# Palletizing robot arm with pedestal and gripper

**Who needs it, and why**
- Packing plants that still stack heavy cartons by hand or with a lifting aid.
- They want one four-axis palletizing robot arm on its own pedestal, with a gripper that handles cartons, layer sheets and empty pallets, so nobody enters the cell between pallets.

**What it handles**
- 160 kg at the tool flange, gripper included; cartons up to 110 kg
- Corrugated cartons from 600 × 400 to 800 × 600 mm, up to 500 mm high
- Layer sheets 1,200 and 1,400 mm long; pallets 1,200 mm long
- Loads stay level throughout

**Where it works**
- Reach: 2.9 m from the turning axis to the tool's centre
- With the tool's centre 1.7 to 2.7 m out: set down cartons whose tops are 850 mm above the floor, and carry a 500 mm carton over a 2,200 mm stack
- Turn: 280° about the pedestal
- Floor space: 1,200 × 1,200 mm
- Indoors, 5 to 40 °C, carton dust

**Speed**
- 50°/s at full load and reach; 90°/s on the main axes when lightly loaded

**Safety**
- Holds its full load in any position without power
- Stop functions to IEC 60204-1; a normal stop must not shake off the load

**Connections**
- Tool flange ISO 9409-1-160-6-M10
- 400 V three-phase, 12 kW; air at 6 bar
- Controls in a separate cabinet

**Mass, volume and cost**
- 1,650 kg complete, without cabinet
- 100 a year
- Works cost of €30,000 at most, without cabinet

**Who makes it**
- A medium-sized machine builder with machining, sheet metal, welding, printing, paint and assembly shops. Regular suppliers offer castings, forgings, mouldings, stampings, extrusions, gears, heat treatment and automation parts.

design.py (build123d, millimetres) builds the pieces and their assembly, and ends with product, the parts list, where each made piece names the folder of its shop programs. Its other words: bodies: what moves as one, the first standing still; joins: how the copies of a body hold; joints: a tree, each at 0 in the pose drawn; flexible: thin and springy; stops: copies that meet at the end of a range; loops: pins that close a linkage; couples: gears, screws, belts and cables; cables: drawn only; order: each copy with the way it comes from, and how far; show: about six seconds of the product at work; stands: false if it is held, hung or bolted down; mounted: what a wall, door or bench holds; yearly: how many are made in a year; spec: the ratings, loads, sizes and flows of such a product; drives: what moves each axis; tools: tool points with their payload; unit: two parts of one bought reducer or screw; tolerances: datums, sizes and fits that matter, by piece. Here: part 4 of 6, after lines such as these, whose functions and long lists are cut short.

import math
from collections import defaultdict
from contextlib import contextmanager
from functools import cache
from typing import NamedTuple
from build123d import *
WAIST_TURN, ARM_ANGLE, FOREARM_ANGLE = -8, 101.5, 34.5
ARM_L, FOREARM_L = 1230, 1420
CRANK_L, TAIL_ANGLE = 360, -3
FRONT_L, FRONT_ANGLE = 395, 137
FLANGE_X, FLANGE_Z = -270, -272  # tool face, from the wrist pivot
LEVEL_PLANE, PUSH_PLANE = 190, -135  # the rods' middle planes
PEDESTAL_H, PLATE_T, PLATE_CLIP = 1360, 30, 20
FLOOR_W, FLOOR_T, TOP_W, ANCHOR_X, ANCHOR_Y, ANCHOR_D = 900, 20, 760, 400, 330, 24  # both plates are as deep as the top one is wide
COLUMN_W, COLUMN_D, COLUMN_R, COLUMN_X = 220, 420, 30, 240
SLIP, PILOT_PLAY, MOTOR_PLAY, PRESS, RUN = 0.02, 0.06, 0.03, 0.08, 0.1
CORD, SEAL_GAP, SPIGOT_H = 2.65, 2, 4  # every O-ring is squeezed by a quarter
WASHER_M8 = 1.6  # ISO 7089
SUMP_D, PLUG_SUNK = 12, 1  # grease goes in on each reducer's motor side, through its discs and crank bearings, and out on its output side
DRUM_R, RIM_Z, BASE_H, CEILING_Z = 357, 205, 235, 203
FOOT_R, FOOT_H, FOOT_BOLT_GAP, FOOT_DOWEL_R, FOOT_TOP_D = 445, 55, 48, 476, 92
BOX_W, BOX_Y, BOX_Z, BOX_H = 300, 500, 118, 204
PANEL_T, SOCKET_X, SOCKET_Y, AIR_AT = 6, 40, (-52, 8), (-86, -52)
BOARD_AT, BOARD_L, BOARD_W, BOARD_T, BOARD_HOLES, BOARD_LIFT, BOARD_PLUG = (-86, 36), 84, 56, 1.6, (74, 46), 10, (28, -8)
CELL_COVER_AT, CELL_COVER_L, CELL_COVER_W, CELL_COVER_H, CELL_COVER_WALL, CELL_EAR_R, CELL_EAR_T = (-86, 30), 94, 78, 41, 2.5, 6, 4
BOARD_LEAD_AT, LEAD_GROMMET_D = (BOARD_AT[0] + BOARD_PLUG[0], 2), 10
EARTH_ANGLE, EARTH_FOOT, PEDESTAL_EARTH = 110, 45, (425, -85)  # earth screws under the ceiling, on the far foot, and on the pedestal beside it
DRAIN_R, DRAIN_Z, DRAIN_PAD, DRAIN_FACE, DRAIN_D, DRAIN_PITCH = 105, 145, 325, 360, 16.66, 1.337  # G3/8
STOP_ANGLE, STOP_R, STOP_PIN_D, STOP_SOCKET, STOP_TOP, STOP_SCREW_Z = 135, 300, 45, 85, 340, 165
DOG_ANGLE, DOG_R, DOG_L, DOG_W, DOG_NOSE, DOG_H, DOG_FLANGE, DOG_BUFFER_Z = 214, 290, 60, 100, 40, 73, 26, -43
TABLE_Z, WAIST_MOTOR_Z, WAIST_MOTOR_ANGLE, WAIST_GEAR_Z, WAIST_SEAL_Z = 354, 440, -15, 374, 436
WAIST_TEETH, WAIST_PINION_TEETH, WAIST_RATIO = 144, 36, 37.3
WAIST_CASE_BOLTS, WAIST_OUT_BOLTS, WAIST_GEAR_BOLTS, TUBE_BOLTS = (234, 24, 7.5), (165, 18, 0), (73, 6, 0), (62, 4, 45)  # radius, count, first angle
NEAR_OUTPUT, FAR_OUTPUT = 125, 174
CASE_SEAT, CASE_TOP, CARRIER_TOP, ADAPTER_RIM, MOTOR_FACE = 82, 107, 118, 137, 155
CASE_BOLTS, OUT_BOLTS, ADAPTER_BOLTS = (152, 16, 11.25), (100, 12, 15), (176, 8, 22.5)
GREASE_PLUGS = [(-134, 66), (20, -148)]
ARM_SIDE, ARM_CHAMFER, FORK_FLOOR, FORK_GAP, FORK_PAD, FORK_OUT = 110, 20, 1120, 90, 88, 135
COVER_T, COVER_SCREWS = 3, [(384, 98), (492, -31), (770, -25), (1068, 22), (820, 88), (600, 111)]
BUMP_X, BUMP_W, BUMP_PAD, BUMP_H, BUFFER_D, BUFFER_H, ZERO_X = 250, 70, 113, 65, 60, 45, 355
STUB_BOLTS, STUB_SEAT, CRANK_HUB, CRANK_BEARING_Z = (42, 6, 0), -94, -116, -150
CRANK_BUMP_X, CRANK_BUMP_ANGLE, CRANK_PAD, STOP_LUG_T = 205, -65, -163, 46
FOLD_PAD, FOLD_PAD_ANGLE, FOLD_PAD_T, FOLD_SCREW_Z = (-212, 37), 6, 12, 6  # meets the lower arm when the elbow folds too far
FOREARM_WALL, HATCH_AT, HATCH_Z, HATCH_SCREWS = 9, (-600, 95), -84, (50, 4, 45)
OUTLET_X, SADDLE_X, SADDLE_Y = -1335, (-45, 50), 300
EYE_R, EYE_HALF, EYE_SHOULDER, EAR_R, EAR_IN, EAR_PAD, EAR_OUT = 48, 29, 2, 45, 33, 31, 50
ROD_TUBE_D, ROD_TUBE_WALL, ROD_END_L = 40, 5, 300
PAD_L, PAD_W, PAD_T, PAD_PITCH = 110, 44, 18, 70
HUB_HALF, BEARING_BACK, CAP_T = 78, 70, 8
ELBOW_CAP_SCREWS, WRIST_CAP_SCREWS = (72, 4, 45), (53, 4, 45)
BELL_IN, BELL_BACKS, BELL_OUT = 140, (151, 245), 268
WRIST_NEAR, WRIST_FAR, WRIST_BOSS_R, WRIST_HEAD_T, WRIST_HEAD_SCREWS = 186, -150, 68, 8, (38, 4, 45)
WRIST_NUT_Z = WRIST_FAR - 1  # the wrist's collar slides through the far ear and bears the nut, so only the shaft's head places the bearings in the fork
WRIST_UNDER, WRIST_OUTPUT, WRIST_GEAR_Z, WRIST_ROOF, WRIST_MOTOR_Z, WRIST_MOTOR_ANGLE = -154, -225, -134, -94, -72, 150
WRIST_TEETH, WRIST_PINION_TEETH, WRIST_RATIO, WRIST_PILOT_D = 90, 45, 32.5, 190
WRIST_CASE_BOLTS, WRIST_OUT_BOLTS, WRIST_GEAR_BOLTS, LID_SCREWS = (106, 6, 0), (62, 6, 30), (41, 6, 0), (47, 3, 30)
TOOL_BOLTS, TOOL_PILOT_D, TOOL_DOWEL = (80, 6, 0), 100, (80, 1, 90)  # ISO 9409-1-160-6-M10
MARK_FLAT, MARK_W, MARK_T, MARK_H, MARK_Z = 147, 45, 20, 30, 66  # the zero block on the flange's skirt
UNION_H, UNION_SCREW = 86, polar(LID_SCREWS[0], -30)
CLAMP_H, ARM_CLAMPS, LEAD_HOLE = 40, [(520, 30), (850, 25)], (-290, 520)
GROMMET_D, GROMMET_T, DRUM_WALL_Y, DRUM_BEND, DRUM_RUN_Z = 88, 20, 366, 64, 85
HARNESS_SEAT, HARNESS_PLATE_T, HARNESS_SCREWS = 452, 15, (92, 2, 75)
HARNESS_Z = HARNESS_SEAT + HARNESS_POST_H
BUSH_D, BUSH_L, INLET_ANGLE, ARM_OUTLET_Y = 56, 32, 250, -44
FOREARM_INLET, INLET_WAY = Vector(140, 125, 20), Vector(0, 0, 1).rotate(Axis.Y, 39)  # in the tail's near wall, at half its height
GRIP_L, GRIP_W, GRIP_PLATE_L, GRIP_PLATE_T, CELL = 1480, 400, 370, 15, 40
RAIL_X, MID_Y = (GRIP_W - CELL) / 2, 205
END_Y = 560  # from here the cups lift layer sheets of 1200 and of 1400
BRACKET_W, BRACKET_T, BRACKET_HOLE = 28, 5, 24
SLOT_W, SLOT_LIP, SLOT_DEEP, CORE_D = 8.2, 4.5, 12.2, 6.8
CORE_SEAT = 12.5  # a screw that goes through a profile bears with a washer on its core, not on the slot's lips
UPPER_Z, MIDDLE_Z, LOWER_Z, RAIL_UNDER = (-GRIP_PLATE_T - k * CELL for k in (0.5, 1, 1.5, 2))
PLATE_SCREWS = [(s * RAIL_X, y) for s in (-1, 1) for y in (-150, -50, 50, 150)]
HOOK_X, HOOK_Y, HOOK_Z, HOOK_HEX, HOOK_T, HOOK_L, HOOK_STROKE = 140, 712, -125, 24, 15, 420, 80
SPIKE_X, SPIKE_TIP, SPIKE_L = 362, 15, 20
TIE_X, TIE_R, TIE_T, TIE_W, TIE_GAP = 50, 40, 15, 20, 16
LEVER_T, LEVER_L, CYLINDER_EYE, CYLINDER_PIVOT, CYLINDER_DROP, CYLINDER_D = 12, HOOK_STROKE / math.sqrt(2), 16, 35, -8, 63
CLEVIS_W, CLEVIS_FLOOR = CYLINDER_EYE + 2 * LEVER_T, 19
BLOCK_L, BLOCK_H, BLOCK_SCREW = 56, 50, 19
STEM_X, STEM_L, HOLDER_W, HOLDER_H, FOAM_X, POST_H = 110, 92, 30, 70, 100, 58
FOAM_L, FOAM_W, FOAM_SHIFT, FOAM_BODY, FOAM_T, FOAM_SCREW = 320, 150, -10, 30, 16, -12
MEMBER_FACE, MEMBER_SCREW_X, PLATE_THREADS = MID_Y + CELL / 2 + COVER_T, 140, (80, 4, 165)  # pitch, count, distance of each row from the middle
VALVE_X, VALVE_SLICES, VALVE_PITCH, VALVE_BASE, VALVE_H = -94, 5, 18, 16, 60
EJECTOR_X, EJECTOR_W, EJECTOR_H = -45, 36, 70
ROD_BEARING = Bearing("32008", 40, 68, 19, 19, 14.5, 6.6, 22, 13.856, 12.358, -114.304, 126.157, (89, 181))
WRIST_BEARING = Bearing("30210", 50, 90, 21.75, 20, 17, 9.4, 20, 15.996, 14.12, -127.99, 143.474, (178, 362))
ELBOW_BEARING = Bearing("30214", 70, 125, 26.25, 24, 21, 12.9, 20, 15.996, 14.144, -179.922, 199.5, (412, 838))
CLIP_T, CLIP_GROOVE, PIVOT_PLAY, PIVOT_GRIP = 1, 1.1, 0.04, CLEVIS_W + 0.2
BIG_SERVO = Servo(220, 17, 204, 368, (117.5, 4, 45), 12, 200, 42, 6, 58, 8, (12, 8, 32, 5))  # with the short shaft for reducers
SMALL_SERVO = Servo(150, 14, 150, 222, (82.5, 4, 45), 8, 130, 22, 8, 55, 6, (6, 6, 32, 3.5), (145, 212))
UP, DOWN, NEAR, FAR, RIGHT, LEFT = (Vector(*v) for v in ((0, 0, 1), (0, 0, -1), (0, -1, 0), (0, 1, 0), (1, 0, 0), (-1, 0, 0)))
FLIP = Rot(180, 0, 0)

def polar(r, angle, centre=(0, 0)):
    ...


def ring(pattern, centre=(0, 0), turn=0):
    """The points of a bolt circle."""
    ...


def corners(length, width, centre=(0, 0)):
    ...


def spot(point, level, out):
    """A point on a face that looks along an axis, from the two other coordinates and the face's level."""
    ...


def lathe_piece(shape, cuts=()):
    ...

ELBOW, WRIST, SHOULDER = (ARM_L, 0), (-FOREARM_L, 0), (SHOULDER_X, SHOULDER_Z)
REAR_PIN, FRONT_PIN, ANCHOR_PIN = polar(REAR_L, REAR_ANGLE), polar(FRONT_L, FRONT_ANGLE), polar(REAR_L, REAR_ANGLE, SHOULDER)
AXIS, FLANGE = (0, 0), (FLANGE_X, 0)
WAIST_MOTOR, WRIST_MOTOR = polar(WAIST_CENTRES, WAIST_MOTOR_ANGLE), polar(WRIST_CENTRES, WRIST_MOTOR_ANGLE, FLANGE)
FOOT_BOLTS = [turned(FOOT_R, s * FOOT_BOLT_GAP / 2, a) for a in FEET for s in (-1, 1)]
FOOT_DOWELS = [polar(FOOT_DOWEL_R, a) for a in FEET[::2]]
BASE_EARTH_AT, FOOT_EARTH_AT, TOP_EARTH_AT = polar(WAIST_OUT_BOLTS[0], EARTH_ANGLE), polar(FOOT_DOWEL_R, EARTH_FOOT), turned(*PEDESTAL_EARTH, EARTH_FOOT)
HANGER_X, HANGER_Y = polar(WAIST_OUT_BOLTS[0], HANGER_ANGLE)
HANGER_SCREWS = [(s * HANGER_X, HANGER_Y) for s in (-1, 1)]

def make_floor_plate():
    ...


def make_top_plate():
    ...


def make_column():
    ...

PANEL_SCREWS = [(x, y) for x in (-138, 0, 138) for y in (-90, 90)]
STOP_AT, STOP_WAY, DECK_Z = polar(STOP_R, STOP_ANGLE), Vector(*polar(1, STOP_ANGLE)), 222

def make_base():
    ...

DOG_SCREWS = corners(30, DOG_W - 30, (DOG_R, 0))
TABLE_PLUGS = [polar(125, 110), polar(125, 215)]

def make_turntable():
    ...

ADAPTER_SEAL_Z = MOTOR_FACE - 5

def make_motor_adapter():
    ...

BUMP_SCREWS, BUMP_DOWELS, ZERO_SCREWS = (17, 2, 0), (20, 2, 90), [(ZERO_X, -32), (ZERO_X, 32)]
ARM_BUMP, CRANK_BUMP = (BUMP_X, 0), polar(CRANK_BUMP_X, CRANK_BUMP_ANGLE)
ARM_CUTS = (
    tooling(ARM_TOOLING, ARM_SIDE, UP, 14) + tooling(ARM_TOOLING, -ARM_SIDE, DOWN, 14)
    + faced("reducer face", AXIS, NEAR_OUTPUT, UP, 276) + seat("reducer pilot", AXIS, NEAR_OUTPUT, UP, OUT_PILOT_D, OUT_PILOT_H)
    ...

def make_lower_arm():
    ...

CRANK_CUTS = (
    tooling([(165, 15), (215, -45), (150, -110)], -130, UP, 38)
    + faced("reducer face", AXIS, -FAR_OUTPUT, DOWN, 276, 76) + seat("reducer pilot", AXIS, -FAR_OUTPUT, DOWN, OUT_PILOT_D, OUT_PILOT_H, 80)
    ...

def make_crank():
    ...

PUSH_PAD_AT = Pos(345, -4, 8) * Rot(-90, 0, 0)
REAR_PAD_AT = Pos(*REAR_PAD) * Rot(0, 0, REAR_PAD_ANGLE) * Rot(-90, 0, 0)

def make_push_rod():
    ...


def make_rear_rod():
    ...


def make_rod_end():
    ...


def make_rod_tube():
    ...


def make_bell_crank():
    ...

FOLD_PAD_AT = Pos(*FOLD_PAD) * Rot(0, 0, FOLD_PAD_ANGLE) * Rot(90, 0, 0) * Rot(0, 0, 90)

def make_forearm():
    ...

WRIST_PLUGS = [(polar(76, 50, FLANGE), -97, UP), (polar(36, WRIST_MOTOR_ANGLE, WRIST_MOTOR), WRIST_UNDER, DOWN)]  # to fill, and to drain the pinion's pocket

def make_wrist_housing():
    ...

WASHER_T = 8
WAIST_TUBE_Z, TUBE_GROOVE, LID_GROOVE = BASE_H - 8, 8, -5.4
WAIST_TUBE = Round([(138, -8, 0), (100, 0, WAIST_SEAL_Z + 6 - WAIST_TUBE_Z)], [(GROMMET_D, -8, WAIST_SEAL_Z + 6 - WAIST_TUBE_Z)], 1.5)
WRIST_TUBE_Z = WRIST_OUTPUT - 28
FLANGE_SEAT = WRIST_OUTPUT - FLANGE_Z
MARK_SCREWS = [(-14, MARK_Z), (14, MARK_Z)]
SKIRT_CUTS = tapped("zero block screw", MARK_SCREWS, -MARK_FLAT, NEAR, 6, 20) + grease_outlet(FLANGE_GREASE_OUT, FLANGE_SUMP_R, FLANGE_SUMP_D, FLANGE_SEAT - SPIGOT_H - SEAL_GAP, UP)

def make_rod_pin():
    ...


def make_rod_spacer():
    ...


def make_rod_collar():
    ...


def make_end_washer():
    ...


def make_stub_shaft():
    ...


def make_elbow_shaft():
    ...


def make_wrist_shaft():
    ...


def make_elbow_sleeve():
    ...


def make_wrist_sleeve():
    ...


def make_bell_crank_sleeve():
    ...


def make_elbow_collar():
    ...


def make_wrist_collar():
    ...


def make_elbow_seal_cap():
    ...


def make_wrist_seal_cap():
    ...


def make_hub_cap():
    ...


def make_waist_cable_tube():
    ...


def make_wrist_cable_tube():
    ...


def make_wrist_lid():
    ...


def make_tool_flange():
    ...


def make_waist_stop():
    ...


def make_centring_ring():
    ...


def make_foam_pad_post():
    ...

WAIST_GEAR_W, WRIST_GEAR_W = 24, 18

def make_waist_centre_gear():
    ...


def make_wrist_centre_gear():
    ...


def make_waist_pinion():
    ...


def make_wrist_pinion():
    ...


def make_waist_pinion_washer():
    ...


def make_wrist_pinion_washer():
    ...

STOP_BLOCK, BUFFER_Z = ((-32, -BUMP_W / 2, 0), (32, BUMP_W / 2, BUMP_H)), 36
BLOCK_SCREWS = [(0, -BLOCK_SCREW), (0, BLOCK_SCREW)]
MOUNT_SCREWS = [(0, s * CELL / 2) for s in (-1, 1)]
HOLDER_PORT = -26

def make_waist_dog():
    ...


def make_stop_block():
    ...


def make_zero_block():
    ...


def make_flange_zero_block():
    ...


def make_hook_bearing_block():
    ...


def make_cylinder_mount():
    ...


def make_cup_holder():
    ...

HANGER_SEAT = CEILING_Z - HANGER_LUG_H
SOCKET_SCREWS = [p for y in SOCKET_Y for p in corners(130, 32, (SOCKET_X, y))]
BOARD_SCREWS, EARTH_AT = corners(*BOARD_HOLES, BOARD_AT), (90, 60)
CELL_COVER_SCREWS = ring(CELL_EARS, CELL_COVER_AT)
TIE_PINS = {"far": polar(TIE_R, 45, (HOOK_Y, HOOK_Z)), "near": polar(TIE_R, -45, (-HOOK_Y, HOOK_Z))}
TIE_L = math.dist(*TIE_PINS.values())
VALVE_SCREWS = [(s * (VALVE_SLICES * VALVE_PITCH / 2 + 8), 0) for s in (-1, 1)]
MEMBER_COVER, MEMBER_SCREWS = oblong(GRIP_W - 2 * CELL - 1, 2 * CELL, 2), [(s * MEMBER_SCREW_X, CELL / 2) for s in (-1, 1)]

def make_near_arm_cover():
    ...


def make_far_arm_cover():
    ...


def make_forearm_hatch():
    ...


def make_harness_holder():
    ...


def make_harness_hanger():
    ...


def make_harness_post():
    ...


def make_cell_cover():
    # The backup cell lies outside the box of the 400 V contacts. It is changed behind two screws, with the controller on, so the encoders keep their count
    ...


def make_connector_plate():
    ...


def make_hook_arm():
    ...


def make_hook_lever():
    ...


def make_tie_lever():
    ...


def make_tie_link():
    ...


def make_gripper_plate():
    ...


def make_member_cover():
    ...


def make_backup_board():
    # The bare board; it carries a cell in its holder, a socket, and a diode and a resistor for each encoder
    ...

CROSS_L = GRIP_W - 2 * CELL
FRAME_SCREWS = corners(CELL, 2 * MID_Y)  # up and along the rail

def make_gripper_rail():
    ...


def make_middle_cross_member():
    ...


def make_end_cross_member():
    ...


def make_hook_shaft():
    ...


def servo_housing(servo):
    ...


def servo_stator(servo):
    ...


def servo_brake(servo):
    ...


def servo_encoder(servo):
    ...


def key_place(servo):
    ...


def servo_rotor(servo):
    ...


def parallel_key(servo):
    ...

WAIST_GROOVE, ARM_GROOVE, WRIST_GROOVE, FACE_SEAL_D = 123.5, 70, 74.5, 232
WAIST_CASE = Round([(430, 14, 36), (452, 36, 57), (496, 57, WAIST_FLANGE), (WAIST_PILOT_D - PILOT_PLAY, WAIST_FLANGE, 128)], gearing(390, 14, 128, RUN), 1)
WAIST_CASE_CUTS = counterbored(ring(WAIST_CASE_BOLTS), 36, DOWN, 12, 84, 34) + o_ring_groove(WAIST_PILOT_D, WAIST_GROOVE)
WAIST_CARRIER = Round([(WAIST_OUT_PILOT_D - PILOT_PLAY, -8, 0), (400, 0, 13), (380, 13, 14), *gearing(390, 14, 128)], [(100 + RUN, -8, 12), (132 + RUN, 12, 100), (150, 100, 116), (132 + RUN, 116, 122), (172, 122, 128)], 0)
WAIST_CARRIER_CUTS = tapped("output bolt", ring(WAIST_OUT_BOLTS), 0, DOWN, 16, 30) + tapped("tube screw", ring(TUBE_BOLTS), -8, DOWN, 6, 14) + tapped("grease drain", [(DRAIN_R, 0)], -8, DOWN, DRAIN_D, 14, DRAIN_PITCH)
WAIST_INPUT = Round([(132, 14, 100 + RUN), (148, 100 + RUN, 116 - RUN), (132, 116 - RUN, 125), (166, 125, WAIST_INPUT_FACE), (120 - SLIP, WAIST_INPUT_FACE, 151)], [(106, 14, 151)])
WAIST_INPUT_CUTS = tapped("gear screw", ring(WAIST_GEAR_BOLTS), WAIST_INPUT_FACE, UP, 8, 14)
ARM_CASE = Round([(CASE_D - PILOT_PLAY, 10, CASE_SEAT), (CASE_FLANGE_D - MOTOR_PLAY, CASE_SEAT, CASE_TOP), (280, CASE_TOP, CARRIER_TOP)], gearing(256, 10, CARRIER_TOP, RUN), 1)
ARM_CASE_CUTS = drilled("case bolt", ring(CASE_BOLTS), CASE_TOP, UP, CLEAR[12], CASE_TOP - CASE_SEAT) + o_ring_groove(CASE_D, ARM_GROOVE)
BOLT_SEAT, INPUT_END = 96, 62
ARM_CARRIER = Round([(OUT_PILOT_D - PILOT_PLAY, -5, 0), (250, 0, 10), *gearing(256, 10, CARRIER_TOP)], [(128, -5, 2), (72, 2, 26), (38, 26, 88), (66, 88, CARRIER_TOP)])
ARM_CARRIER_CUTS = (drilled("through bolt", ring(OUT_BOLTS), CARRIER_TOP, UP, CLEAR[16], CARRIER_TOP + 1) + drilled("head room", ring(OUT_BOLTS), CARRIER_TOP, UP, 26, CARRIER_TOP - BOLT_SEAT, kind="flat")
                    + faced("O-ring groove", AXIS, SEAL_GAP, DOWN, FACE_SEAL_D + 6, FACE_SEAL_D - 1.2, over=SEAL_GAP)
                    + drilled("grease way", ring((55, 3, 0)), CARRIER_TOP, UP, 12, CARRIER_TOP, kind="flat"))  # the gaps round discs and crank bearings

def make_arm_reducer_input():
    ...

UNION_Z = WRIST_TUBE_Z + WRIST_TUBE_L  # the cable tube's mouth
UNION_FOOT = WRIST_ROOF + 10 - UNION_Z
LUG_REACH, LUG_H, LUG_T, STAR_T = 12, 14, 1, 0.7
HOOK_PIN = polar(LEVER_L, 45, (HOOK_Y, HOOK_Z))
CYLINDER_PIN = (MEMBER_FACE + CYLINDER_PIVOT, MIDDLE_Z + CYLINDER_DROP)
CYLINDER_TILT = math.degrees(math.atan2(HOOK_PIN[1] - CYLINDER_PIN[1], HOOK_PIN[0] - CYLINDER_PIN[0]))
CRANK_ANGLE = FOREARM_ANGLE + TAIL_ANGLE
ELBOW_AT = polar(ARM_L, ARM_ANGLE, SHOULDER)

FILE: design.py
WRIST_AT = polar(-FOREARM_L, FOREARM_ANGLE, ELBOW_AT)
ON_BASE = Pos(0, 0, PEDESTAL_H)
ON_TABLE = ON_BASE * Rot(0, 0, WAIST_TURN)


def link(pivot, angle=0, z=0):
    """The frame of a link in the arm's plane."""
    return ON_TABLE * Rot(90, 0, 0) * Pos(*pivot, z) * Rot(0, 0, angle)


def facing(origin, out, x_dir=None):
    return Location(Plane(origin, x_dir=x_dir, z_dir=out))


ON_ARM, ON_CRANK, ON_FOREARM, ON_BELL = link(SHOULDER, ARM_ANGLE), link(SHOULDER, CRANK_ANGLE), link(ELBOW_AT, FOREARM_ANGLE), link(ELBOW_AT)
ON_PUSH_ROD = link(polar(CRANK_L, CRANK_ANGLE, SHOULDER), ARM_ANGLE, PUSH_PLANE)
ON_REAR_ROD = link(ANCHOR_PIN, ARM_ANGLE, LEVEL_PLANE)
ON_FRONT_ROD = link(polar(FRONT_L, FRONT_ANGLE, WRIST_AT), FOREARM_ANGLE, LEVEL_PLANE)
ON_WRIST, ON_WRIST_PIVOT = ON_TABLE * Pos(WRIST_AT[0], 0, WRIST_AT[1]), link(WRIST_AT)
ON_TOOL = ON_WRIST * Pos(*FLANGE, FLANGE_Z) * Rot(0, 0, -WAIST_TURN)
ON_PANEL = ON_BASE * facing((0, BOX_Y, BOX_Z), FAR, LEFT)
ON_BOARD = ON_PANEL * Pos(*BOARD_AT, PANEL_T + BOARD_LIFT)
ON_EARTH = {"plate": ON_PANEL * Pos(*EARTH_AT) * FLIP, "base": ON_BASE * facing((*BASE_EARTH_AT, CEILING_Z), DOWN, polar(1, EARTH_ANGLE)),
            "foot": ON_BASE * facing((*FOOT_EARTH_AT, FOOT_H), UP, polar(1, EARTH_FOOT - 90)), "pedestal": ON_BASE * facing(TOP_EARTH_AT, UP, polar(1, EARTH_FOOT))}
ON_WAIST_MOTOR = ON_TABLE * Pos(*WAIST_MOTOR, WAIST_MOTOR_Z) * Rot(0, 0, WAIST_MOTOR_ANGLE + 180)
ON_WRIST_MOTOR = ON_WRIST * Pos(*WRIST_MOTOR, WRIST_MOTOR_Z) * Rot(0, 0, WRIST_MOTOR_ANGLE + 180)
ON_DRIVE = {"shoulder": link(SHOULDER, 0, NEAR_OUTPUT), "elbow": link(SHOULDER, 0, -FAR_OUTPUT) * Rot(0, 180, 0)}
ON_END = {"far": ON_TOOL, "near": ON_TOOL * Rot(0, 0, 180)}
ON_HOLDERS = {name: [end * Pos(s * STEM_X, END_Y, MIDDLE_Z) for s in (-1, 1)] for name, end in ON_END.items()}
ON_HOOK = {end: place * facing((0, HOOK_Y, HOOK_Z), LEFT, NEAR) for end, place in ON_END.items()}
ON_CYLINDER = {end: place * facing((0, *CYLINDER_PIN), (0, *polar(1, CYLINDER_TILT)), RIGHT) for end, place in ON_END.items()}
ON_VALVES = ON_TOOL * facing((VALVE_X, MEMBER_FACE, LOWER_Z), FAR, LEFT)
END_MEMBER_AT = facing((0, END_Y, UPPER_Z), RIGHT, FAR)
ON_TIE = ON_TOOL * facing((TIE_X + (TIE_GAP - TIE_T) / 2, *TIE_PINS["far"]), RIGHT, Vector(0, *TIE_PINS["near"]) - Vector(0, *TIE_PINS["far"]))
END_SIDE = {"far": 1, "near": -1}  # ejectors and tie link lie on the same side at both ends

PLACES, BODIES, JOINS, BENCHES = defaultdict(list), defaultdict(list, base=[]), [], [[]]


def heading(place, way=UP):
    return [round(v, 5) for v in (place * Pos(*way)).position - place.position]


def point(place, *at):
    return [round(v, 3) for v in (place * Pos(*at) if at else place).position]


def put(name, body, places, way=UP, travel=80, together=False):
    """Places copies on a body, as one step of the assembly; they come from `way` in their own frame."""
    places = places if isinstance(places, list) else [places]
    names = [f"{name}-{len(PLACES[name]) + k + 1}" for k in range(len(places))]
    PLACES[name] += places
    BODIES[body] += names
    if together:
        BENCHES[-1][-1]["put"] += names
    else:
        BENCHES[-1].append({"put": list(names), **({"from": heading(places[0], way), "travel": travel} if BENCHES[-1] else {})})
    return names[0]


@contextmanager
def aside(group, place, way=UP, travel=300):
    """What is put inside is built on a bench, and then fitted as one."""
    BENCHES.append([])
    yield
    steps = BENCHES.pop()
    BENCHES[-1] += [{"group": group, "steps": steps}, {"put": ["@" + group], "from": heading(place, way), "travel": travel}]


def screws(size, body, place, points, level, out=UP, kind="Cap screw"):
    return put(f"{kind} {size}", body, [place * facing(spot(p, level, out), out) for p in points], travel=int(size.split("x")[1]) + 40)


def press(name, body, place, into, way=UP, travel=80):
    JOINS.append([put(name, body, place, way, travel), into, "press"])


def fit_bush(body, place, mouth, out):
    press("Cable bush", body, place * facing(mouth, out), f"{body.capitalize()}-1", travel=40)


def fit_outlet_plug(body, place, cuts):
    outlet = next(c for c in cuts if c.name == "grease outlet")
    put("Outlet plug", body, place * facing(outlet.at - outlet.out * PLUG_SUNK, outlet.out), travel=30)


def fit_bearing(bearing, place, housing, body, shaft_body):
    press(f"Bearing {bearing.name} outer ring", body, place, housing)
    put(f"Bearing {bearing.name} inner ring", shaft_body, place, together=True)


def fit_eye(place, housing, body, fork_body):
    """Two bearings back to back with their spacer, seals and collar."""
    fit_bearing(ROD_BEARING, place * Pos(0, 0, EYE_SHOULDER), housing, body, fork_body)
    put("Rod spacer", fork_body, place * Pos(0, 0, -EYE_SHOULDER), DOWN)
    fit_bearing(ROD_BEARING, place * FLIP * Pos(0, 0, EYE_SHOULDER), housing, body, fork_body)
    for side in (Pos(), FLIP):
        press("Shaft seal 50x68", body, place * side * Pos(0, 0, EYE_HALF - 0.5) * FLIP, housing, DOWN)
    put("Rod collar", fork_body, place * Pos(0, 0, -EAR_PAD), DOWN)


def fit_end_washer(place, body):
    put("End washer", body, place, travel=40)
    screws("M10x25", body, place, [AXIS], WASHER_T)


def fit_pin(place, fork_body):
    put("Rod pin", fork_body, place, travel=110)
    fit_end_washer(place * FLIP * Pos(0, 0, EAR_OUT), fork_body)


def fit_hub(pivot, place, bearing, seal, pattern, fork_body):
    """The forearm's bearings, sleeve and sealed caps at one pivot."""
    for side in (place, place * FLIP):
        fit_bearing(bearing, side * Pos(0, 0, BEARING_BACK - bearing.width), "Forearm-1", "forearm", fork_body)
        cap = put(f"{pivot} seal cap", "forearm", side * Pos(0, 0, HUB_HALF), travel=30)
        screws("M6x20", "forearm", side, ring(pattern), HUB_HALF + CAP_T, kind="Countersunk screw")
        press(seal, "forearm", side * Pos(0, 0, HUB_HALF + CAP_T - 0.5) * FLIP, cap, DOWN, 30)
        if side is place:
            put(f"{pivot} sleeve", fork_body, place * Pos(0, 0, bearing.cone - BEARING_BACK), DOWN, 150)


def fit_servo(size, servo, place, body, rotor, phase=0):
    put(f"{size} servo housing", body, place)
    for part in ("stator", "brake", "encoder"):
        put(f"{size} servo {part}", body, place, together=True)
    put(f"{size} servo rotor", rotor, place * Rot(0, 0, phase), together=True)
    put(f"{size} servo key", rotor, place * Rot(0, 0, phase) * key_place(servo), travel=20)


def fit_pinion_motor(axis, size, servo, place, body, teeth):
    rotor, phase = f"{axis.lower()} rotor", 180 / teeth
    put(f"{axis} motor O-ring", body, place * Pos(0, 0, -SPIGOT_H - SEAL_GAP / 2))
    with aside(f"{axis.lower()} motor", place, travel=120):
        fit_servo(size, servo, place, body, rotor, phase)
        put(f"{axis} pinion", rotor, place * Rot(0, 0, phase), DOWN)
        put(f"{axis} pinion washer", rotor, place * Pos(0, 0, -servo.tip - 7), DOWN)
        screws(f"M{servo.end_screw}x20", rotor, place, [AXIS], -servo.tip - 7, DOWN)
    screws("M12x35" if size == "Large" else "M8x30", body, place, ring(servo.bolts), servo.flange_t)


def fit_earth(name, screw="M6x12"):
    """A lug on a serrated washer, with a screw of its own; its seat is masked from the paint."""
    put("Earth lock washer", "base", ON_EARTH[name], travel=30)
    put("Earth lug", "base", ON_EARTH[name] * Pos(0, 0, STAR_T), travel=30)
    screws(screw, "base", ON_EARTH[name], [AXIS], STAR_T + LUG_T)


def fit_drum_grommet(y, into):
    press("Harness grommet", "base", ON_BASE * facing((0, y, DRUM_RUN_Z), NEAR, RIGHT) * Rot(0, 0, WAIST_TURN), into, travel=40)


def fit_waist():
    reducer, gear = Pos(0, 0, BASE_H), ON_TABLE * Rot(0, 0, WAIST_MOTOR_ANGLE)
    put("Waist reducer carrier", "base", ON_BASE * reducer)
    put("Waist reducer case", "turntable", ON_TABLE * reducer, together=True)
    put("Waist reducer input", "waist gear", gear * reducer, together=True)
    put("Waist O-ring", "turntable", ON_TABLE * reducer * Pos(0, 0, WAIST_GROOVE))
    put("Waist centre gear", "waist gear", gear * Pos(0, 0, WAIST_GEAR_Z))
    screws("M8x35", "waist gear", gear, ring(WAIST_GEAR_BOLTS), WAIST_GEAR_Z + WAIST_GEAR_W)
    with aside("cable tube", ON_BASE, DOWN, 240):
        put("Waist cable tube", "base", ON_BASE * Pos(0, 0, WAIST_TUBE_Z))
        put("Tube O-ring", "base", ON_BASE * Pos(0, 0, WAIST_TUBE_Z + TUBE_GROOVE), travel=220)
    screws("M6x20", "base", ON_BASE, ring(TUBE_BOLTS), WAIST_TUBE_Z - 8, DOWN)
    put("Drain fitting", "base", ON_BASE * Pos(DRAIN_R, 0, WAIST_TUBE_Z) * FLIP)
    table = put("Turntable", "turntable", ON_TABLE, travel=150)
    screws("M12x70", "turntable", ON_TABLE * reducer, ring(WAIST_CASE_BOLTS), 70, DOWN)
    press("Shaft seal 100x120", "turntable", ON_TABLE * Pos(0, 0, WAIST_SEAL_Z) * FLIP, table, DOWN)
    put("Grease plug", "turntable", [ON_TABLE * Pos(*p, 428) for p in TABLE_PLUGS])
    for z in (WAIST_TUBE.outside[0][1] + BUSH_L, WAIST_TUBE.outside[-1][2]):
        press("Tube bush", "base", ON_BASE * Pos(0, 0, WAIST_TUBE_Z + z), "Waist cable tube-1", UP if z > BUSH_L else DOWN, 40)
    put("Harness post", "turntable", [ON_TABLE * Pos(*p, HARNESS_SEAT) for p in ring(HARNESS_SCREWS)])
    holder = put("Harness holder", "turntable", ON_TABLE * Pos(0, 0, HARNESS_Z))
    screws("M8x180", "turntable", ON_TABLE, ring(HARNESS_SCREWS), HARNESS_Z + HARNESS_PLATE_T)
    press("Harness grommet", "turntable", ON_TABLE * Pos(0, 0, HARNESS_Z - 2), holder)
    for out, y in ((NEAR, -256), (FAR, 298)):
        fit_bush("turntable", ON_TABLE, (LEAD_HOLE[0], y, LEAD_HOLE[1]), out)
    dog = ON_TABLE * Rot(0, 0, DOG_ANGLE) * Pos(0, 0, TABLE_Z)
    put("Waist dog", "turntable", dog, DOWN, 150)
    screws("M12x35", "turntable", dog, DOG_SCREWS, 13, DOWN)
    for out in (NEAR, FAR):
        fit_buffer("turntable", dog * facing((DOG_R, out.Y * DOG_NOSE / 2, DOG_BUFFER_Z), out))
    with aside("base", ON_BASE, DOWN, 160):
        base = put("Base", "base", ON_BASE)
        put("Waist stop", "base", ON_BASE * Pos(*STOP_AT, RIM_Z - STOP_SOCKET), travel=STOP_SOCKET + 5)
        put("Set screw M12x30", "base", ON_BASE * facing(STOP_WAY * (STOP_R + (STOP_PIN_D - RUN) / 2 + 30) + UP * STOP_SCREW_Z, STOP_WAY))
    screws("M16x55", "base", ON_BASE, ring(WAIST_OUT_BOLTS), CEILING_Z, DOWN)
    fit_earth("base")
    hanger = put("Harness hanger", "base", ON_BASE * facing((0, HANGER_Y + HARNESS_PLATE_T / 2, 0), NEAR, RIGHT), NEAR, 220)
    screws("M8x60", "base", ON_BASE, HANGER_SCREWS, HANGER_SEAT, DOWN)
    fit_drum_grommet(HANGER_Y + GROMMET_T / 2, hanger)
    fit_drum_grommet(DRUM_WALL_Y, base)
    put("Drain fitting", "base", ON_BASE * facing((DRAIN_PAD, 0, DRAIN_Z), LEFT), travel=30)
    put("Drain plug", "base", ON_BASE * facing((DRAIN_FACE, 0, DRAIN_Z), RIGHT), travel=30)


def fit_buffer(body, place):
    put("Large buffer stud", body, place, travel=30)
    put("Large buffer", body, place, together=True)


def fit_stop_block(body, pad):
    """Two dowels take the blow, and two screws hold the block down."""
    for p in ring(BUMP_DOWELS):
        press("Dowel 16x40", body, pad * Pos(*p, -17), f"{body.capitalize()}-1", travel=30)
    put("Stop block", body, pad)
    screws("M12x70", body, pad, ring(BUMP_SCREWS), BUMP_H - 13)
    for out in (NEAR, FAR):
        fit_buffer(body, pad * facing((0, out.Y * BUMP_W / 2, BUFFER_Z), out))


def fit_pedestal_and_base():
    floor = put("Floor plate", "base", Pos())
    put("Column", "base", [Pos(s * COLUMN_X, 0, FLOOR_T) for s in (-1, 1)])
    top = put("Top plate", "base", Pos(0, 0, PEDESTAL_H - PLATE_T))
    JOINS.extend([f"Column-{k}", plate, "weld"] for k in (1, 2) for plate in (floor, top))  # MAG fillets all round
    put("Dowel 16x40", "base", [ON_BASE * Pos(*p, -19) for p in FOOT_DOWELS])
    JOINS.extend([f"Dowel 16x40-{k}", top, "press"] for k in (1, 2))
    with aside("waist", ON_BASE):
        fit_waist()
    for foot in zip(FOOT_BOLTS[::2], FOOT_BOLTS[1::2]):
        screws("M20x80", "base", ON_BASE, foot, FOOT_H)
    fit_earth("foot")
    fit_earth("pedestal")
    fit_pinion_motor("Waist", "Large", BIG_SERVO, ON_WAIST_MOTOR, "turntable", WAIST_PINION_TEETH)
    with aside("connector plate", ON_PANEL, travel=80):  # it comes wired; the harness is fed in ahead of it, and the split grommets are closed round it through the hand hole
        put("Connector plate", "base", ON_PANEL)
        for name, y in zip(("Power socket", "Signal socket"), SOCKET_Y):
            put(name, "base", ON_PANEL * Pos(SOCKET_X, y, PANEL_T))
        screws("M4x10", "base", ON_PANEL, SOCKET_SCREWS, PANEL_T + 4)
        put("Air inlet", "base", ON_PANEL * Pos(*AIR_AT, PANEL_T))
        fit_earth("plate", "M6x8")
        press("Lead grommet", "base", ON_PANEL * Pos(*BOARD_LEAD_AT), "Connector plate-1", travel=20)
        put("Board spacer", "base", [ON_PANEL * Pos(*p, PANEL_T) for p in BOARD_SCREWS])
        put("Backup board", "base", ON_BOARD)
        screws("M3x16", "base", ON_BOARD, corners(*BOARD_HOLES), BOARD_T)
    screws("M6x16", "base", ON_PANEL, PANEL_SCREWS, PANEL_T)
    put("Cell cover", "base", ON_PANEL * Pos(*CELL_COVER_AT, PANEL_T))
    screws("M4x10", "base", ON_PANEL, CELL_COVER_SCREWS, PANEL_T + CELL_EAR_T)


def fit_shoulder():
    with aside("lower arm", link(SHOULDER), polar(1, 45), 600):
        put("Lower arm", "lower arm", ON_ARM)
        press("Bundle grommet", "lower arm", ON_ARM * facing(polar(170, INLET_ANGLE), polar(1, INLET_ANGLE)), "Lower arm-1", travel=40)
        fit_bush("lower arm", ON_ARM, (FORK_FLOOR + 2, ARM_OUTLET_Y), RIGHT)
        fit_outlet_plug("lower arm", ON_ARM, ARM_CUTS)
        put("Stub shaft", "lower arm", ON_ARM, DOWN)
        screws("M8x20", "lower arm", ON_ARM, ring(STUB_BOLTS), 8.5 - ARM_SIDE, DOWN)
        with aside("crank", ON_CRANK, DOWN, 100):
            crank, bearing = put("Crank", "crank", ON_CRANK), ON_CRANK * Pos(0, 0, CRANK_BEARING_Z)
            press("Bearing NU210 outer ring", "crank", bearing, crank)
            JOINS.append([put("Bearing NU210 inner ring", "lower arm", bearing, together=True), "Stub shaft-1", "press"])  # seat k6
            press("Shaft seal 60x90", "crank", ON_CRANK * Pos(0, 0, CRANK_HUB - 0.5) * FLIP, crank, DOWN)
            fit_stop_block("crank", ON_CRANK * Pos(*CRANK_BUMP, CRANK_PAD) * Rot(0, 0, CRANK_BUMP_ANGLE) * FLIP)
            fit_outlet_plug("crank", ON_CRANK, CRANK_CUTS)
        fit_end_washer(ON_ARM * Pos(0, 0, CRANK_BEARING_Z) * FLIP, "lower arm")
        pad = ON_ARM * Pos(0, 0, BUMP_PAD)
        fit_stop_block("lower arm", pad * Pos(*ARM_BUMP))
        put("Zero block", "lower arm", pad)
        screws("M6x16", "lower arm", pad, ZERO_SCREWS, 5.5)
    for (axis, place), body, angle in zip(ON_DRIVE.items(), ("lower arm", "crank"), (ARM_ANGLE, -CRANK_ANGLE)):
        rotor, motor = f"{axis} rotor", place * Pos(0, 0, MOTOR_FACE)
        with aside(f"{axis} reducer", place, travel=170):
            put("Arm reducer case", "turntable", place)
            put("Arm reducer carrier", body, place * Rot(0, 0, angle), together=True)
            put("Arm O-ring", "turntable", place * Pos(0, 0, ARM_GROOVE), DOWN)
            put("Output O-ring", body, place * Pos(0, 0, SEAL_GAP / 2), DOWN)
        screws("M12x45", "turntable", place, ring(CASE_BOLTS), CASE_TOP)
        screws("M16x120", body, place, ring(OUT_BOLTS, turn=angle), BOLT_SEAT)
        put("Adapter O-ring", "turntable", place * Pos(0, 0, CASE_SEAT + SEAL_GAP / 2))
        adapter = put("Motor adapter", "turntable", place)
        screws("M8x70", "turntable", place, ring(ADAPTER_BOLTS), ADAPTER_RIM)
        press("Shaft seal 60x80", "turntable", place * Pos(0, 0, ADAPTER_SEAL_Z - 4) * FLIP, adapter, DOWN)
        put("Grease plug", "turntable", [place * Pos(*p, 150) for p in GREASE_PLUGS])
        with aside(f"{axis} motor", place, travel=130):
            fit_servo("Large", BIG_SERVO, motor, "turntable", rotor)
            put("Arm reducer input", rotor, place, DOWN)
            screws("M8x50", rotor, place, [AXIS], INPUT_END, DOWN)
        screws("M12x35", "turntable", motor, ring(BIG_SERVO.bolts), BIG_SERVO.flange_t)


def fit_elbow():
    with aside("forearm", ON_ARM, RIGHT):
        put("Forearm", "forearm", ON_FOREARM)
        fit_bush("forearm", ON_FOREARM, FOREARM_INLET + INLET_WAY * 4, INLET_WAY)
        fit_bush("forearm", ON_FOREARM, (OUTLET_X, 82), FAR)
        put("Fold buffer", "forearm", ON_FOREARM * FOLD_PAD_AT, travel=30)
        screws("M6x16", "forearm", ON_FOREARM * FOLD_PAD_AT, [(s * PAD_PITCH / 2, 0) for s in (-1, 1)], FOLD_SCREW_Z, kind="Countersunk screw")
        fit_hub("Elbow", ON_FOREARM, ELBOW_BEARING, "Shaft seal 80x100", ELBOW_CAP_SCREWS, "lower arm")
        put("Elbow collar", "lower arm", ON_FOREARM * Pos(0, 0, -FORK_PAD), DOWN, 30)
        fit_hub("Wrist", ON_FOREARM * Pos(*WRIST), WRIST_BEARING, "Shaft seal 60x80", WRIST_CAP_SCREWS, "wrist")
    put("Elbow shaft", "lower arm", ON_BELL, travel=300)
    put("Elbow lock nut", "lower arm", ON_BELL * FLIP * Pos(0, 0, FORK_OUT), travel=30)
    with aside("bell crank", ON_BELL, travel=140):
        bell = put("Bell crank", "bell crank", ON_BELL)
        fit_bearing(WRIST_BEARING, ON_BELL * Pos(0, 0, BELL_BACKS[0] + WRIST_BEARING.width) * FLIP, bell, "bell crank", "lower arm")
        press("Shaft seal 60x90", "bell crank", ON_BELL * Pos(0, 0, BELL_IN + 1), bell, DOWN)
        put("Bell crank sleeve", "lower arm", ON_BELL * Pos(0, 0, BELL_BACKS[0] + WRIST_BEARING.cone), travel=120)
        fit_bearing(WRIST_BEARING, ON_BELL * Pos(0, 0, BELL_BACKS[1] - WRIST_BEARING.width), bell, "bell crank", "lower arm")
    fit_end_washer(ON_BELL * Pos(0, 0, BELL_BACKS[1]), "lower arm")
    press("Hub cap", "bell crank", ON_BELL * Pos(0, 0, BELL_OUT), bell)

def fit_wrist():
    centre = ON_WRIST * Pos(*FLANGE)
    reducer, gear = Pos(0, 0, WRIST_OUTPUT), centre * Rot(0, 0, WRIST_MOTOR_ANGLE)
    with aside("wrist", ON_WRIST, LEFT, 250):
        put("Wrist reducer case", "wrist", centre * reducer)
        put("Wrist reducer carrier", "tool", ON_TOOL * Pos(0, 0, FLANGE_SEAT), together=True)
        put("Wrist reducer input", "wrist gear", gear * reducer, together=True)
        put("Wrist O-ring", "wrist", centre * reducer * Pos(0, 0, WRIST_GROOVE))
        put("Wrist centre gear", "wrist gear", gear * Pos(0, 0, WRIST_GEAR_Z))
        screws("M6x25", "wrist gear", gear, ring(WRIST_GEAR_BOLTS), WRIST_GEAR_Z + WRIST_GEAR_W)
        put("Wrist housing", "wrist", ON_WRIST)
        screws("M10x40", "wrist", centre, ring(WRIST_CASE_BOLTS), WRIST_UNDER - 20, DOWN)
        for at, level, out in WRIST_PLUGS:
            put("Grease plug", "wrist", ON_WRIST * facing((*at, level), out), travel=30)
        with aside("tool flange", ON_TOOL, DOWN, 180):
            press("Wrist cable tube", "tool", centre * Pos(0, 0, WRIST_TUBE_Z), put("Tool flange", "tool", ON_TOOL), travel=120)
            press("Dowel 10x24", "tool", ON_TOOL * Pos(*ring(TOOL_DOWEL)[0], -13), "Tool flange-1", DOWN)
            put("Flange O-ring", "tool", ON_TOOL * Pos(0, 0, FLANGE_SEAT - SPIGOT_H - SEAL_GAP / 2), travel=170)
            fit_outlet_plug("tool", ON_TOOL, SKIRT_CUTS)
            put("Flange zero block", "tool", ON_TOOL, NEAR)
            screws("M6x25", "tool", ON_TOOL, MARK_SCREWS, 6.5 - MARK_FLAT - MARK_T, NEAR)
        screws("M12x50", "tool", ON_TOOL, ring(WRIST_OUT_BOLTS), 15, DOWN)
        with aside("wrist lid", centre, travel=80):
            lid = put("Wrist lid", "wrist", centre * Pos(0, 0, WRIST_ROOF))
            put("Lid O-ring", "wrist", centre * Pos(0, 0, WRIST_ROOF + LID_GROOVE), DOWN)
        screws("M4x16", "wrist", centre, ring(LID_SCREWS), WRIST_ROOF + 10, kind="Countersunk screw")
        press("Shaft seal 50x72", "wrist", centre * Pos(0, 0, WRIST_ROOF + 9.5) * FLIP, lid, DOWN)
        put("Rotary union rotor", "tool", centre * Pos(0, 0, UNION_Z))
        put("Rotary union stator", "wrist", centre * Pos(0, 0, UNION_Z), together=True)
        screws("M4x10", "wrist", centre, [UNION_SCREW], UNION_Z + UNION_FOOT + 3)
        fit_pinion_motor("Wrist", "Small", SMALL_SERVO, ON_WRIST_MOTOR, "wrist", WRIST_PINION_TEETH)
    put("Wrist shaft", "wrist", ON_WRIST_PIVOT, travel=360)
    screws("M6x20", "wrist", ON_WRIST_PIVOT, ring(WRIST_HEAD_SCREWS), WRIST_NEAR, kind="Countersunk screw")
    put("Wrist collar", "wrist", ON_WRIST_PIVOT * Pos(0, 0, WRIST_NUT_Z), DOWN, 110)
    put("Wrist lock nut", "wrist", ON_WRIST_PIVOT * Pos(0, 0, WRIST_NUT_Z) * FLIP, travel=30)


def fit_rods():
    for body, place, length, forks, way in (("push rod", ON_PUSH_ROD, ARM_L, ("crank", "forearm"), -82), ("rear rod", ON_REAR_ROD, ARM_L, ("turntable", "bell crank"), -80),
                                            ("front rod", ON_FRONT_ROD, FOREARM_L, ("wrist", "bell crank"), 102)):
        eyes = [place, place * Pos(length, 0) * Rot(0, 0, 180)]
        with aside(body, place, polar(1, way), 160):
            if body == "front rod":
                tube = put("Rod tube", body, place * facing((ROD_END_L, 0, 0), RIGHT))
                housings = [put("Rod end", body, eye, LEFT) for eye in eyes]
                JOINS.extend([end, tube, "weld"] for end in housings)  # TIG, in a jig that sets the eyes' distance
            else:
                housings = [put(body.capitalize(), body, place)] * 2
                pad = place * (PUSH_PAD_AT if body == "push rod" else REAR_PAD_AT)
                put(f"{body.capitalize()} buffer", body, pad)
                screws("M6x16", body, pad, [(s * PAD_PITCH / 2, 0) for s in (-1, 1)], 6)
            for eye, housing, fork in zip(eyes, housings, forks):
                fit_eye(eye, housing, body, fork)
        for eye, fork in zip(eyes, forks):
            fit_pin(eye, fork)


def fit_cover(name, body, place, out, clamps):
    """A cover with the harness clamps that stand on its inner face."""
    inner, outer = (0, COVER_T) if out == UP else (COVER_T, 0)
    with aside(name.lower(), place, out, 90):
        put(name, body, place)
        put("Harness clamp", body, [place * facing((*p, inner), -out, RIGHT) for p in clamps])
        put("Clamp nut", body, [place * facing((*p, outer), out) for p in clamps])


def fit_covers():
    put("Near arm cover", "lower arm", ON_ARM * Pos(0, 0, ARM_SIDE - COVER_T), UP, 20)
    fit_cover("Far arm cover", "lower arm", ON_ARM * Pos(0, 0, -ARM_SIDE), DOWN, ARM_CLAMPS)
    for out in (UP, DOWN):
        screws("M4x10", "lower arm", ON_ARM, COVER_SCREWS, out.Z * ARM_SIDE, out, "Countersunk screw")
    hatch = ON_FOREARM * Pos(*HATCH_AT, HATCH_Z) * FLIP
    fit_cover("Forearm hatch", "forearm", hatch, UP, [AXIS])
    screws("M4x12", "forearm", hatch, ring(HATCH_SCREWS), COVER_T)


def slot_nuts(place, points, level, out, along, travel):
    """Nuts that slide into a profile's slot in the direction of `along`."""
    put("Slot nut", "tool", [place * facing(spot(p, level, out) - out * SLOT_LIP, out, along) for p in points], LEFT, travel)


def core_screws(size, place, points, out):
    put("Washer M8", "tool", [place * facing(spot(p, CELL / 2 - CORE_SEAT, out), out) for p in points], travel=30)
    screws(size, "tool", place, points, CELL / 2 - CORE_SEAT + WASHER_M8, out)


def fit_end_member(name):
    end, inner = ON_END[name], END_Y - CELL / 2
    for way in (RIGHT, LEFT):
        slot_nuts(end, [(inner - BRACKET_HOLE, UPPER_Z)], way.X * CROSS_L / 2, -way, NEAR, 260)
    with aside(f"{name} end member", end, FAR, 210):
        put("End cross member", "tool", end * END_MEMBER_AT)
        slot_nuts(end, [(s * (CROSS_L / 2 - BRACKET_HOLE), UPPER_Z) for s in (-1, 1)], inner, NEAR, RIGHT, CROSS_L)
        slot_nuts(end, [(END_SIDE[name] * EJECTOR_X, END_Y)], MIDDLE_Z, DOWN, RIGHT, CROSS_L)
    for s, turn in ((1, 180), (-1, 270)):
        bracket = end * Pos(s * CROSS_L / 2, inner, UPPER_Z) * Rot(0, 0, turn)
        put("Angle bracket", "tool", bracket, travel=50)
        for out in (RIGHT, FAR):
            screws("M8x16", "tool", bracket, [(BRACKET_HOLE, 0)], BRACKET_T, out)


def fit_gripper_frame():
    foam = [(s * FOAM_X, MID_Y) for s in (-1, 1)]
    rails = [end * facing((RAIL_X, 0, MIDDLE_Z), NEAR, RIGHT) for end in ON_END.values()]
    put("Gripper rail", "tool", rails[0])
    for name, end in ON_END.items():
        with aside(f"{name} cross member", ON_TOOL, LEFT, 50):
            put("Middle cross member", "tool", end * facing((0, MID_Y, MIDDLE_Z), RIGHT, FAR))
            slot_nuts(end, foam, RAIL_UNDER, DOWN, RIGHT, CROSS_L)
            slot_nuts(end, [(x, MIDDLE_Z + z) for x, z in MOUNT_SCREWS + MEMBER_SCREWS], MID_Y + CELL / 2, FAR, LEFT, CROSS_L)
            if name == "far":
                slot_nuts(ON_VALVES, VALVE_SCREWS, -COVER_T, UP, LEFT, CROSS_L)
    put("Gripper rail", "tool", rails[1], RIGHT)
    for rail in rails:
        core_screws("M8x50", rail, FRAME_SCREWS, RIGHT)
    for name, end in ON_END.items():
        cover = end * facing((0, MID_Y + CELL / 2, MIDDLE_Z), FAR, LEFT)
        put("Member cover", "tool", cover, travel=30)
        put("Washer M8", "tool", [cover * Pos(*p, COVER_T) for p in MEMBER_SCREWS], travel=30)
        screws("M8x16", "tool", cover, MEMBER_SCREWS, COVER_T + WASHER_M8)
        fit_end_member(name)
    slot_nuts(ON_TOOL, PLATE_SCREWS, -GRIP_PLATE_T, UP, FAR, GRIP_L)
    put("Gripper plate", "tool", ON_TOOL * Pos(0, 0, -GRIP_PLATE_T))
    screws("M8x25", "tool", ON_TOOL, PLATE_SCREWS, 0)
    put("Centring ring", "tool", ON_TOOL * Pos(0, 0, -7))


def fit_clevis_pin(name, body, place, middle, side):
    """The pin goes in from `side`, and its circlip from the other."""
    head = place * facing(Vector(middle) + side * CLEVIS_W / 2, -side, FAR)
    pin = put(f"{name} pin", body, head, DOWN, 48)
    JOINS.append([put(f"{name} circlip", body, head * Pos(0, 0, PIVOT_GRIP + CLIP_GROOVE - CLIP_T), travel=6), pin, "snap"])


def fit_gripper_end(name):
    """A foam pad for cartons, two cups with their ejector for layer sheets, and a pair of hooks that close on a pallet of 1100 to 1250."""
    end, hook, cylinder, body = ON_END[name], ON_HOOK[name], ON_CYLINDER[name], f"{name} hook"
    mount, pad = end * Pos(0, MEMBER_FACE, MIDDLE_Z), end * Pos(0, MID_Y, RAIL_UNDER - POST_H)
    put("Cylinder mount", "tool", mount, FAR)
    screws("M8x25", "tool", mount, MOUNT_SCREWS, CLEVIS_FLOOR - 8.5, FAR)
    put("Cylinder barrel", f"{name} cylinder", cylinder, (0, *polar(1, -CYLINDER_TILT)), 150)
    put("Cylinder rod", f"{name} piston", cylinder, together=True)
    fit_clevis_pin("Cylinder", "tool", end, (0, *CYLINDER_PIN), RIGHT)
    if name == "far":
        put("Valve island", "tool", ON_VALVES, NEAR)
        screws("M8x30", "tool", ON_VALVES, VALVE_SCREWS, VALVE_BASE)
    put("Foam pad post", "tool", [pad * Pos(s * FOAM_X, 0) for s in (-1, 1)], DOWN)
    JOINS.append([put("Foam pad body", "tool", pad, DOWN), put("Foam pad mat", "tool", pad * Pos(0, FOAM_SHIFT, -FOAM_BODY), together=True), "glue"])  # the mat is self-adhesive
    screws("M8x80", "tool", pad, [(s * FOAM_X, 0) for s in (-1, 1)], FOAM_SCREW, DOWN)
    put("Cup holder", "tool", ON_HOLDERS[name], DOWN)
    core_screws("M8x40", end * END_MEMBER_AT, [(0, s * STEM_X) for s in (-1, 1)], FAR)
    ejector = end * Pos(END_SIDE[name] * EJECTOR_X, END_Y, MIDDLE_Z)
    put("Sheet ejector", "tool", ejector, DOWN)
    screws("M8x80", "tool", ejector, [AXIS], -EJECTOR_H, DOWN)
    put("Hose fitting", "tool", [h * facing((0, -HOLDER_W / 2, HOLDER_PORT), NEAR) for h in ON_HOLDERS[name]])
    block_screws = [(s * RAIL_X, HOOK_Y + y) for s in (-1, 1) for _, y in BLOCK_SCREWS]
    slot_nuts(end, block_screws, RAIL_UNDER, DOWN, NEAR, 100)
    with aside(body, end, DOWN, 30):
        put("Hook shaft", body, hook)
        levers = [("Hook lever", s * (CYLINDER_EYE + LEVER_T) / 2 - LEVER_T / 2, LEVER_T, 0) for s in (-1, 1)]
        ties = [("Tie lever", -END_SIDE[name] * x - LEVER_T / 2, LEVER_T, 180 * (name == "near")) for x in (TIE_X - LEVER_T / 2, TIE_X + TIE_GAP + LEVER_T / 2)]
        for piece, z, t, turn in (*levers, *ties, ("Hook arm", -HOOK_X - HOOK_T, HOOK_T, 0), ("Hook arm", HOOK_X, HOOK_T, 0)):
            place = hook * Pos(0, 0, z) * Rot(0, 0, turn)
            put(piece, body, place, UP if z > 0 else DOWN, 220)
            screws("M6x12", body, place, [(0, t / 2)], -HOOK_HEX / 2 - 12, NEAR, "Set screw")
            if piece == "Hook arm":  # its point bites into the pallet, which then can't slide across the hooks
                put("Hook spike", body, place * facing((SPIKE_X, SPIKE_TIP - SPIKE_L, t / 2), NEAR), travel=50)
        for way in (RIGHT, LEFT):
            with aside(f"{name} hook bearing {way.X:+.0f}", end, way, 60):
                press("Hook bush", "tool", end * facing((way.X * CROSS_L / 2, HOOK_Y, HOOK_Z), way), put("Hook bearing block", "tool", end * Pos(way.X * RAIL_X, HOOK_Y, RAIL_UNDER)))
    screws("M8x60", "tool", end, block_screws, RAIL_UNDER - BLOCK_H, DOWN)
    fit_clevis_pin("Cylinder", body, end, (0, *HOOK_PIN), LEFT)


def fit_rail_caps():
    """They close the slots, so they go on after the last slot nut."""
    for k, rail in enumerate(PLACES["Gripper rail"], 1):
        for side in (Pos(), FLIP):
            press("Rail end cap", "tool", rail * side * Pos(0, 0, GRIP_L / 2), f"Gripper rail-{k}", travel=30)


def fit_tie_link():
    with aside("tie link", ON_TIE, LEFT, TIE_L + 100):
        tie = put("Tie link", "tie link", ON_TIE)
        for x in (0, TIE_L):
            press("Tie bush", "tie link", ON_TIE * Pos(x, 0), tie, travel=30)
    for name, pin in TIE_PINS.items():
        fit_clevis_pin("Tie", f"{name} hook", ON_TOOL, (TIE_X + TIE_GAP / 2, *pin), RIGHT)


def fit_cups():
    for plunger in (h * Pos(0, 0, -HOLDER_H) for holders in ON_HOLDERS.values() for h in holders):
        put("Plunger body", "tool", plunger, DOWN)
        cup = f"cup {len(PLACES['Plunger body'])}"
        put("Plunger rod", cup, plunger, together=True)
        put("Cup fitting", cup, plunger * Pos(0, 0, -STEM_L), DOWN)
        put("Suction cup", cup, plunger * Pos(0, 0, -STEM_L), together=True)


fit_pedestal_and_base()
fit_shoulder()
fit_elbow()
fit_wrist()
fit_rods()
fit_covers()  # the harness is drawn in first, and laid into the covers' hinged clamps
with aside("gripper", ON_TOOL, DOWN, 100):
    fit_gripper_frame()
    for gripper_end in ON_END:
        fit_gripper_end(gripper_end)
    fit_tie_link()
    fit_rail_caps()
    fit_cups()
screws("M10x35", "tool", ON_TOOL, ring(TOOL_BOLTS), -GRIP_PLATE_T, DOWN)


def copies(name, piece):
    return [place * piece for place in PLACES[name]]


if __name__ == "__main__":
    assembly = Compound(children=[
        *copies("Floor plate", make_floor_plate()),  # Floor plate
        *copies("Column", make_column()),  # Column
        *copies("Top plate", make_top_plate()),  # Top plate
        *copies("Base", make_base()),  # Base
        *copies("Connector plate", make_connector_plate()),  # Connector plate
        *copies("Backup board", make_backup_board()),  # Backup board
        *copies("Cell cover", make_cell_cover()),  # Cell cover
        *copies("Waist stop", make_waist_stop()),  # Waist stop
        *copies("Waist dog", make_waist_dog()),  # Waist dog
        *copies("Harness holder", make_harness_holder()),  # Harness holder
        *copies("Harness post", make_harness_post()),  # Harness post
        *copies("Harness hanger", make_harness_hanger()),  # Harness hanger
        *copies("Waist cable tube", make_waist_cable_tube()),  # Waist cable tube
        *copies("Waist centre gear", make_waist_centre_gear()),  # Waist centre gear
        *copies("Waist pinion", make_waist_pinion()),  # Waist pinion
        *copies("Waist pinion washer", make_waist_pinion_washer()),  # Waist pinion washer
        *copies("Turntable", make_turntable()),  # Turntable
        *copies("Motor adapter", make_motor_adapter()),  # Motor adapter
        *copies("Lower arm", make_lower_arm()),  # Lower arm
        *copies("Near arm cover", make_near_arm_cover()),  # Near arm cover
        *copies("Far arm cover", make_far_arm_cover()),  # Far arm cover
        *copies("Stop block", make_stop_block()),  # Stop block
        *copies("Zero block", make_zero_block()),  # Zero block
        *copies("Stub shaft", make_stub_shaft()),  # Stub shaft
        *copies("Crank", make_crank()),  # Crank
        *copies("Push rod", make_push_rod()),  # Push rod
        *copies("Rear rod", make_rear_rod()),  # Rear rod
        *copies("Bell crank", make_bell_crank()),  # Bell crank
        *copies("Bell crank sleeve", make_bell_crank_sleeve()),  # Bell crank sleeve
        *copies("Hub cap", make_hub_cap()),  # Hub cap
        *copies("Rod end", make_rod_end()),  # Rod end
        *copies("Rod tube", make_rod_tube()),  # Rod tube
        *copies("Rod pin", make_rod_pin()),  # Rod pin
        *copies("Rod spacer", make_rod_spacer()),  # Rod spacer
        *copies("Rod collar", make_rod_collar()),  # Rod collar
        *copies("End washer", make_end_washer()),  # End washer
        *copies("Forearm", make_forearm()),  # Forearm
        *copies("Forearm hatch", make_forearm_hatch()),  # Forearm hatch
        *copies("Elbow shaft", make_elbow_shaft()),  # Elbow shaft
        *copies("Elbow sleeve", make_elbow_sleeve()),  # Elbow sleeve
        *copies("Elbow collar", make_elbow_collar()),  # Elbow collar
        *copies("Elbow seal cap", make_elbow_seal_cap()),  # Elbow seal cap
        *copies("Wrist shaft", make_wrist_shaft()),  # Wrist shaft
        *copies("Wrist sleeve", make_wrist_sleeve()),  # Wrist sleeve
        *copies("Wrist collar", make_wrist_collar()),  # Wrist collar
        *copies("Wrist seal cap", make_wrist_seal_cap()),  # Wrist seal cap
        *copies("Wrist housing", make_wrist_housing()),  # Wrist housing
        *copies("Wrist lid", make_wrist_lid()),  # Wrist lid
        *copies("Wrist centre gear", make_wrist_centre_gear()),  # Wrist centre gear
        *copies("Wrist pinion", make_wrist_pinion()),  # Wrist pinion
        *copies("Wrist pinion washer", make_wrist_pinion_washer()),  # Wrist pinion washer
        *copies("Wrist cable tube", make_wrist_cable_tube()),  # Wrist cable tube
        *copies("Tool flange", make_tool_flange()),  # Tool flange
        *copies("Flange zero block", make_flange_zero_block()),  # Flange zero block
        *copies("Centring ring", make_centring_ring()),  # Centring ring
        *copies("Gripper plate", make_gripper_plate()),  # Gripper plate
        *copies("Gripper rail", make_gripper_rail()),  # Gripper rail
        *copies("Middle cross member", make_middle_cross_member()),  # Middle cross member
        *copies("Member cover", make_member_cover()),  # Member cover
        *copies("End cross member", make_end_cross_member()),  # End cross member
        *copies("Hook shaft", make_hook_shaft()),  # Hook shaft
        *copies("Hook arm", make_hook_arm()),  # Hook arm
        *copies("Hook lever", make_hook_lever()),  # Hook lever
        *copies("Tie lever", make_tie_lever()),  # Tie lever
        *copies("Tie link", make_tie_link()),  # Tie link
        *copies("Hook bearing block", make_hook_bearing_block()),  # Hook bearing block
        *copies("Cylinder mount", make_cylinder_mount()),  # Cylinder mount
        *copies("Foam pad post", make_foam_pad_post()),  # Foam pad post
        *copies("Cup holder", make_cup_holder()),  # Cup holder
        *copies("Large servo housing", servo_housing(BIG_SERVO)),  # Large servo housing
        *copies("Large servo stator", servo_stator(BIG_SERVO)),  # Large servo stator
        *copies("Large servo rotor", servo_rotor(BIG_SERVO)),  # Large servo rotor
        *copies("Large servo brake", servo_brake(BIG_SERVO)),  # Large servo brake
        *copies("Large servo encoder", servo_encoder(BIG_SERVO)),  # Large servo encoder
        *copies("Large servo key", parallel_key(BIG_SERVO)),  # Large servo key
        *copies("Small servo housing", servo_housing(SMALL_SERVO)),  # Small servo housing
        *copies("Small servo stator", servo_stator(SMALL_SERVO)),  # Small servo stator
        *copies("Small servo rotor", servo_rotor(SMALL_SERVO)),  # Small servo rotor
        *copies("Small servo brake", servo_brake(SMALL_SERVO)),  # Small servo brake
        *copies("Small servo encoder", servo_encoder(SMALL_SERVO)),  # Small servo encoder
        *copies("Small servo key", parallel_key(SMALL_SERVO)),  # Small servo key
        *copies("Waist reducer case", lathe_piece(WAIST_CASE, WAIST_CASE_CUTS)),  # Waist reducer case
        *copies("Waist reducer carrier", lathe_piece(WAIST_CARRIER, WAIST_CARRIER_CUTS)),  # Waist reducer carrier
        *copies("Waist reducer input", lathe_piece(WAIST_INPUT, WAIST_INPUT_CUTS)),  # Waist reducer input
        *copies("Arm reducer case", lathe_piece(ARM_CASE, ARM_CASE_CUTS)),  # Arm reducer case
        *copies("Arm reducer carrier", lathe_piece(ARM_CARRIER, ARM_CARRIER_CUTS)),  # Arm reducer carrier
        *copies("Arm reducer input", make_arm_reducer_input()),  # Arm reducer input
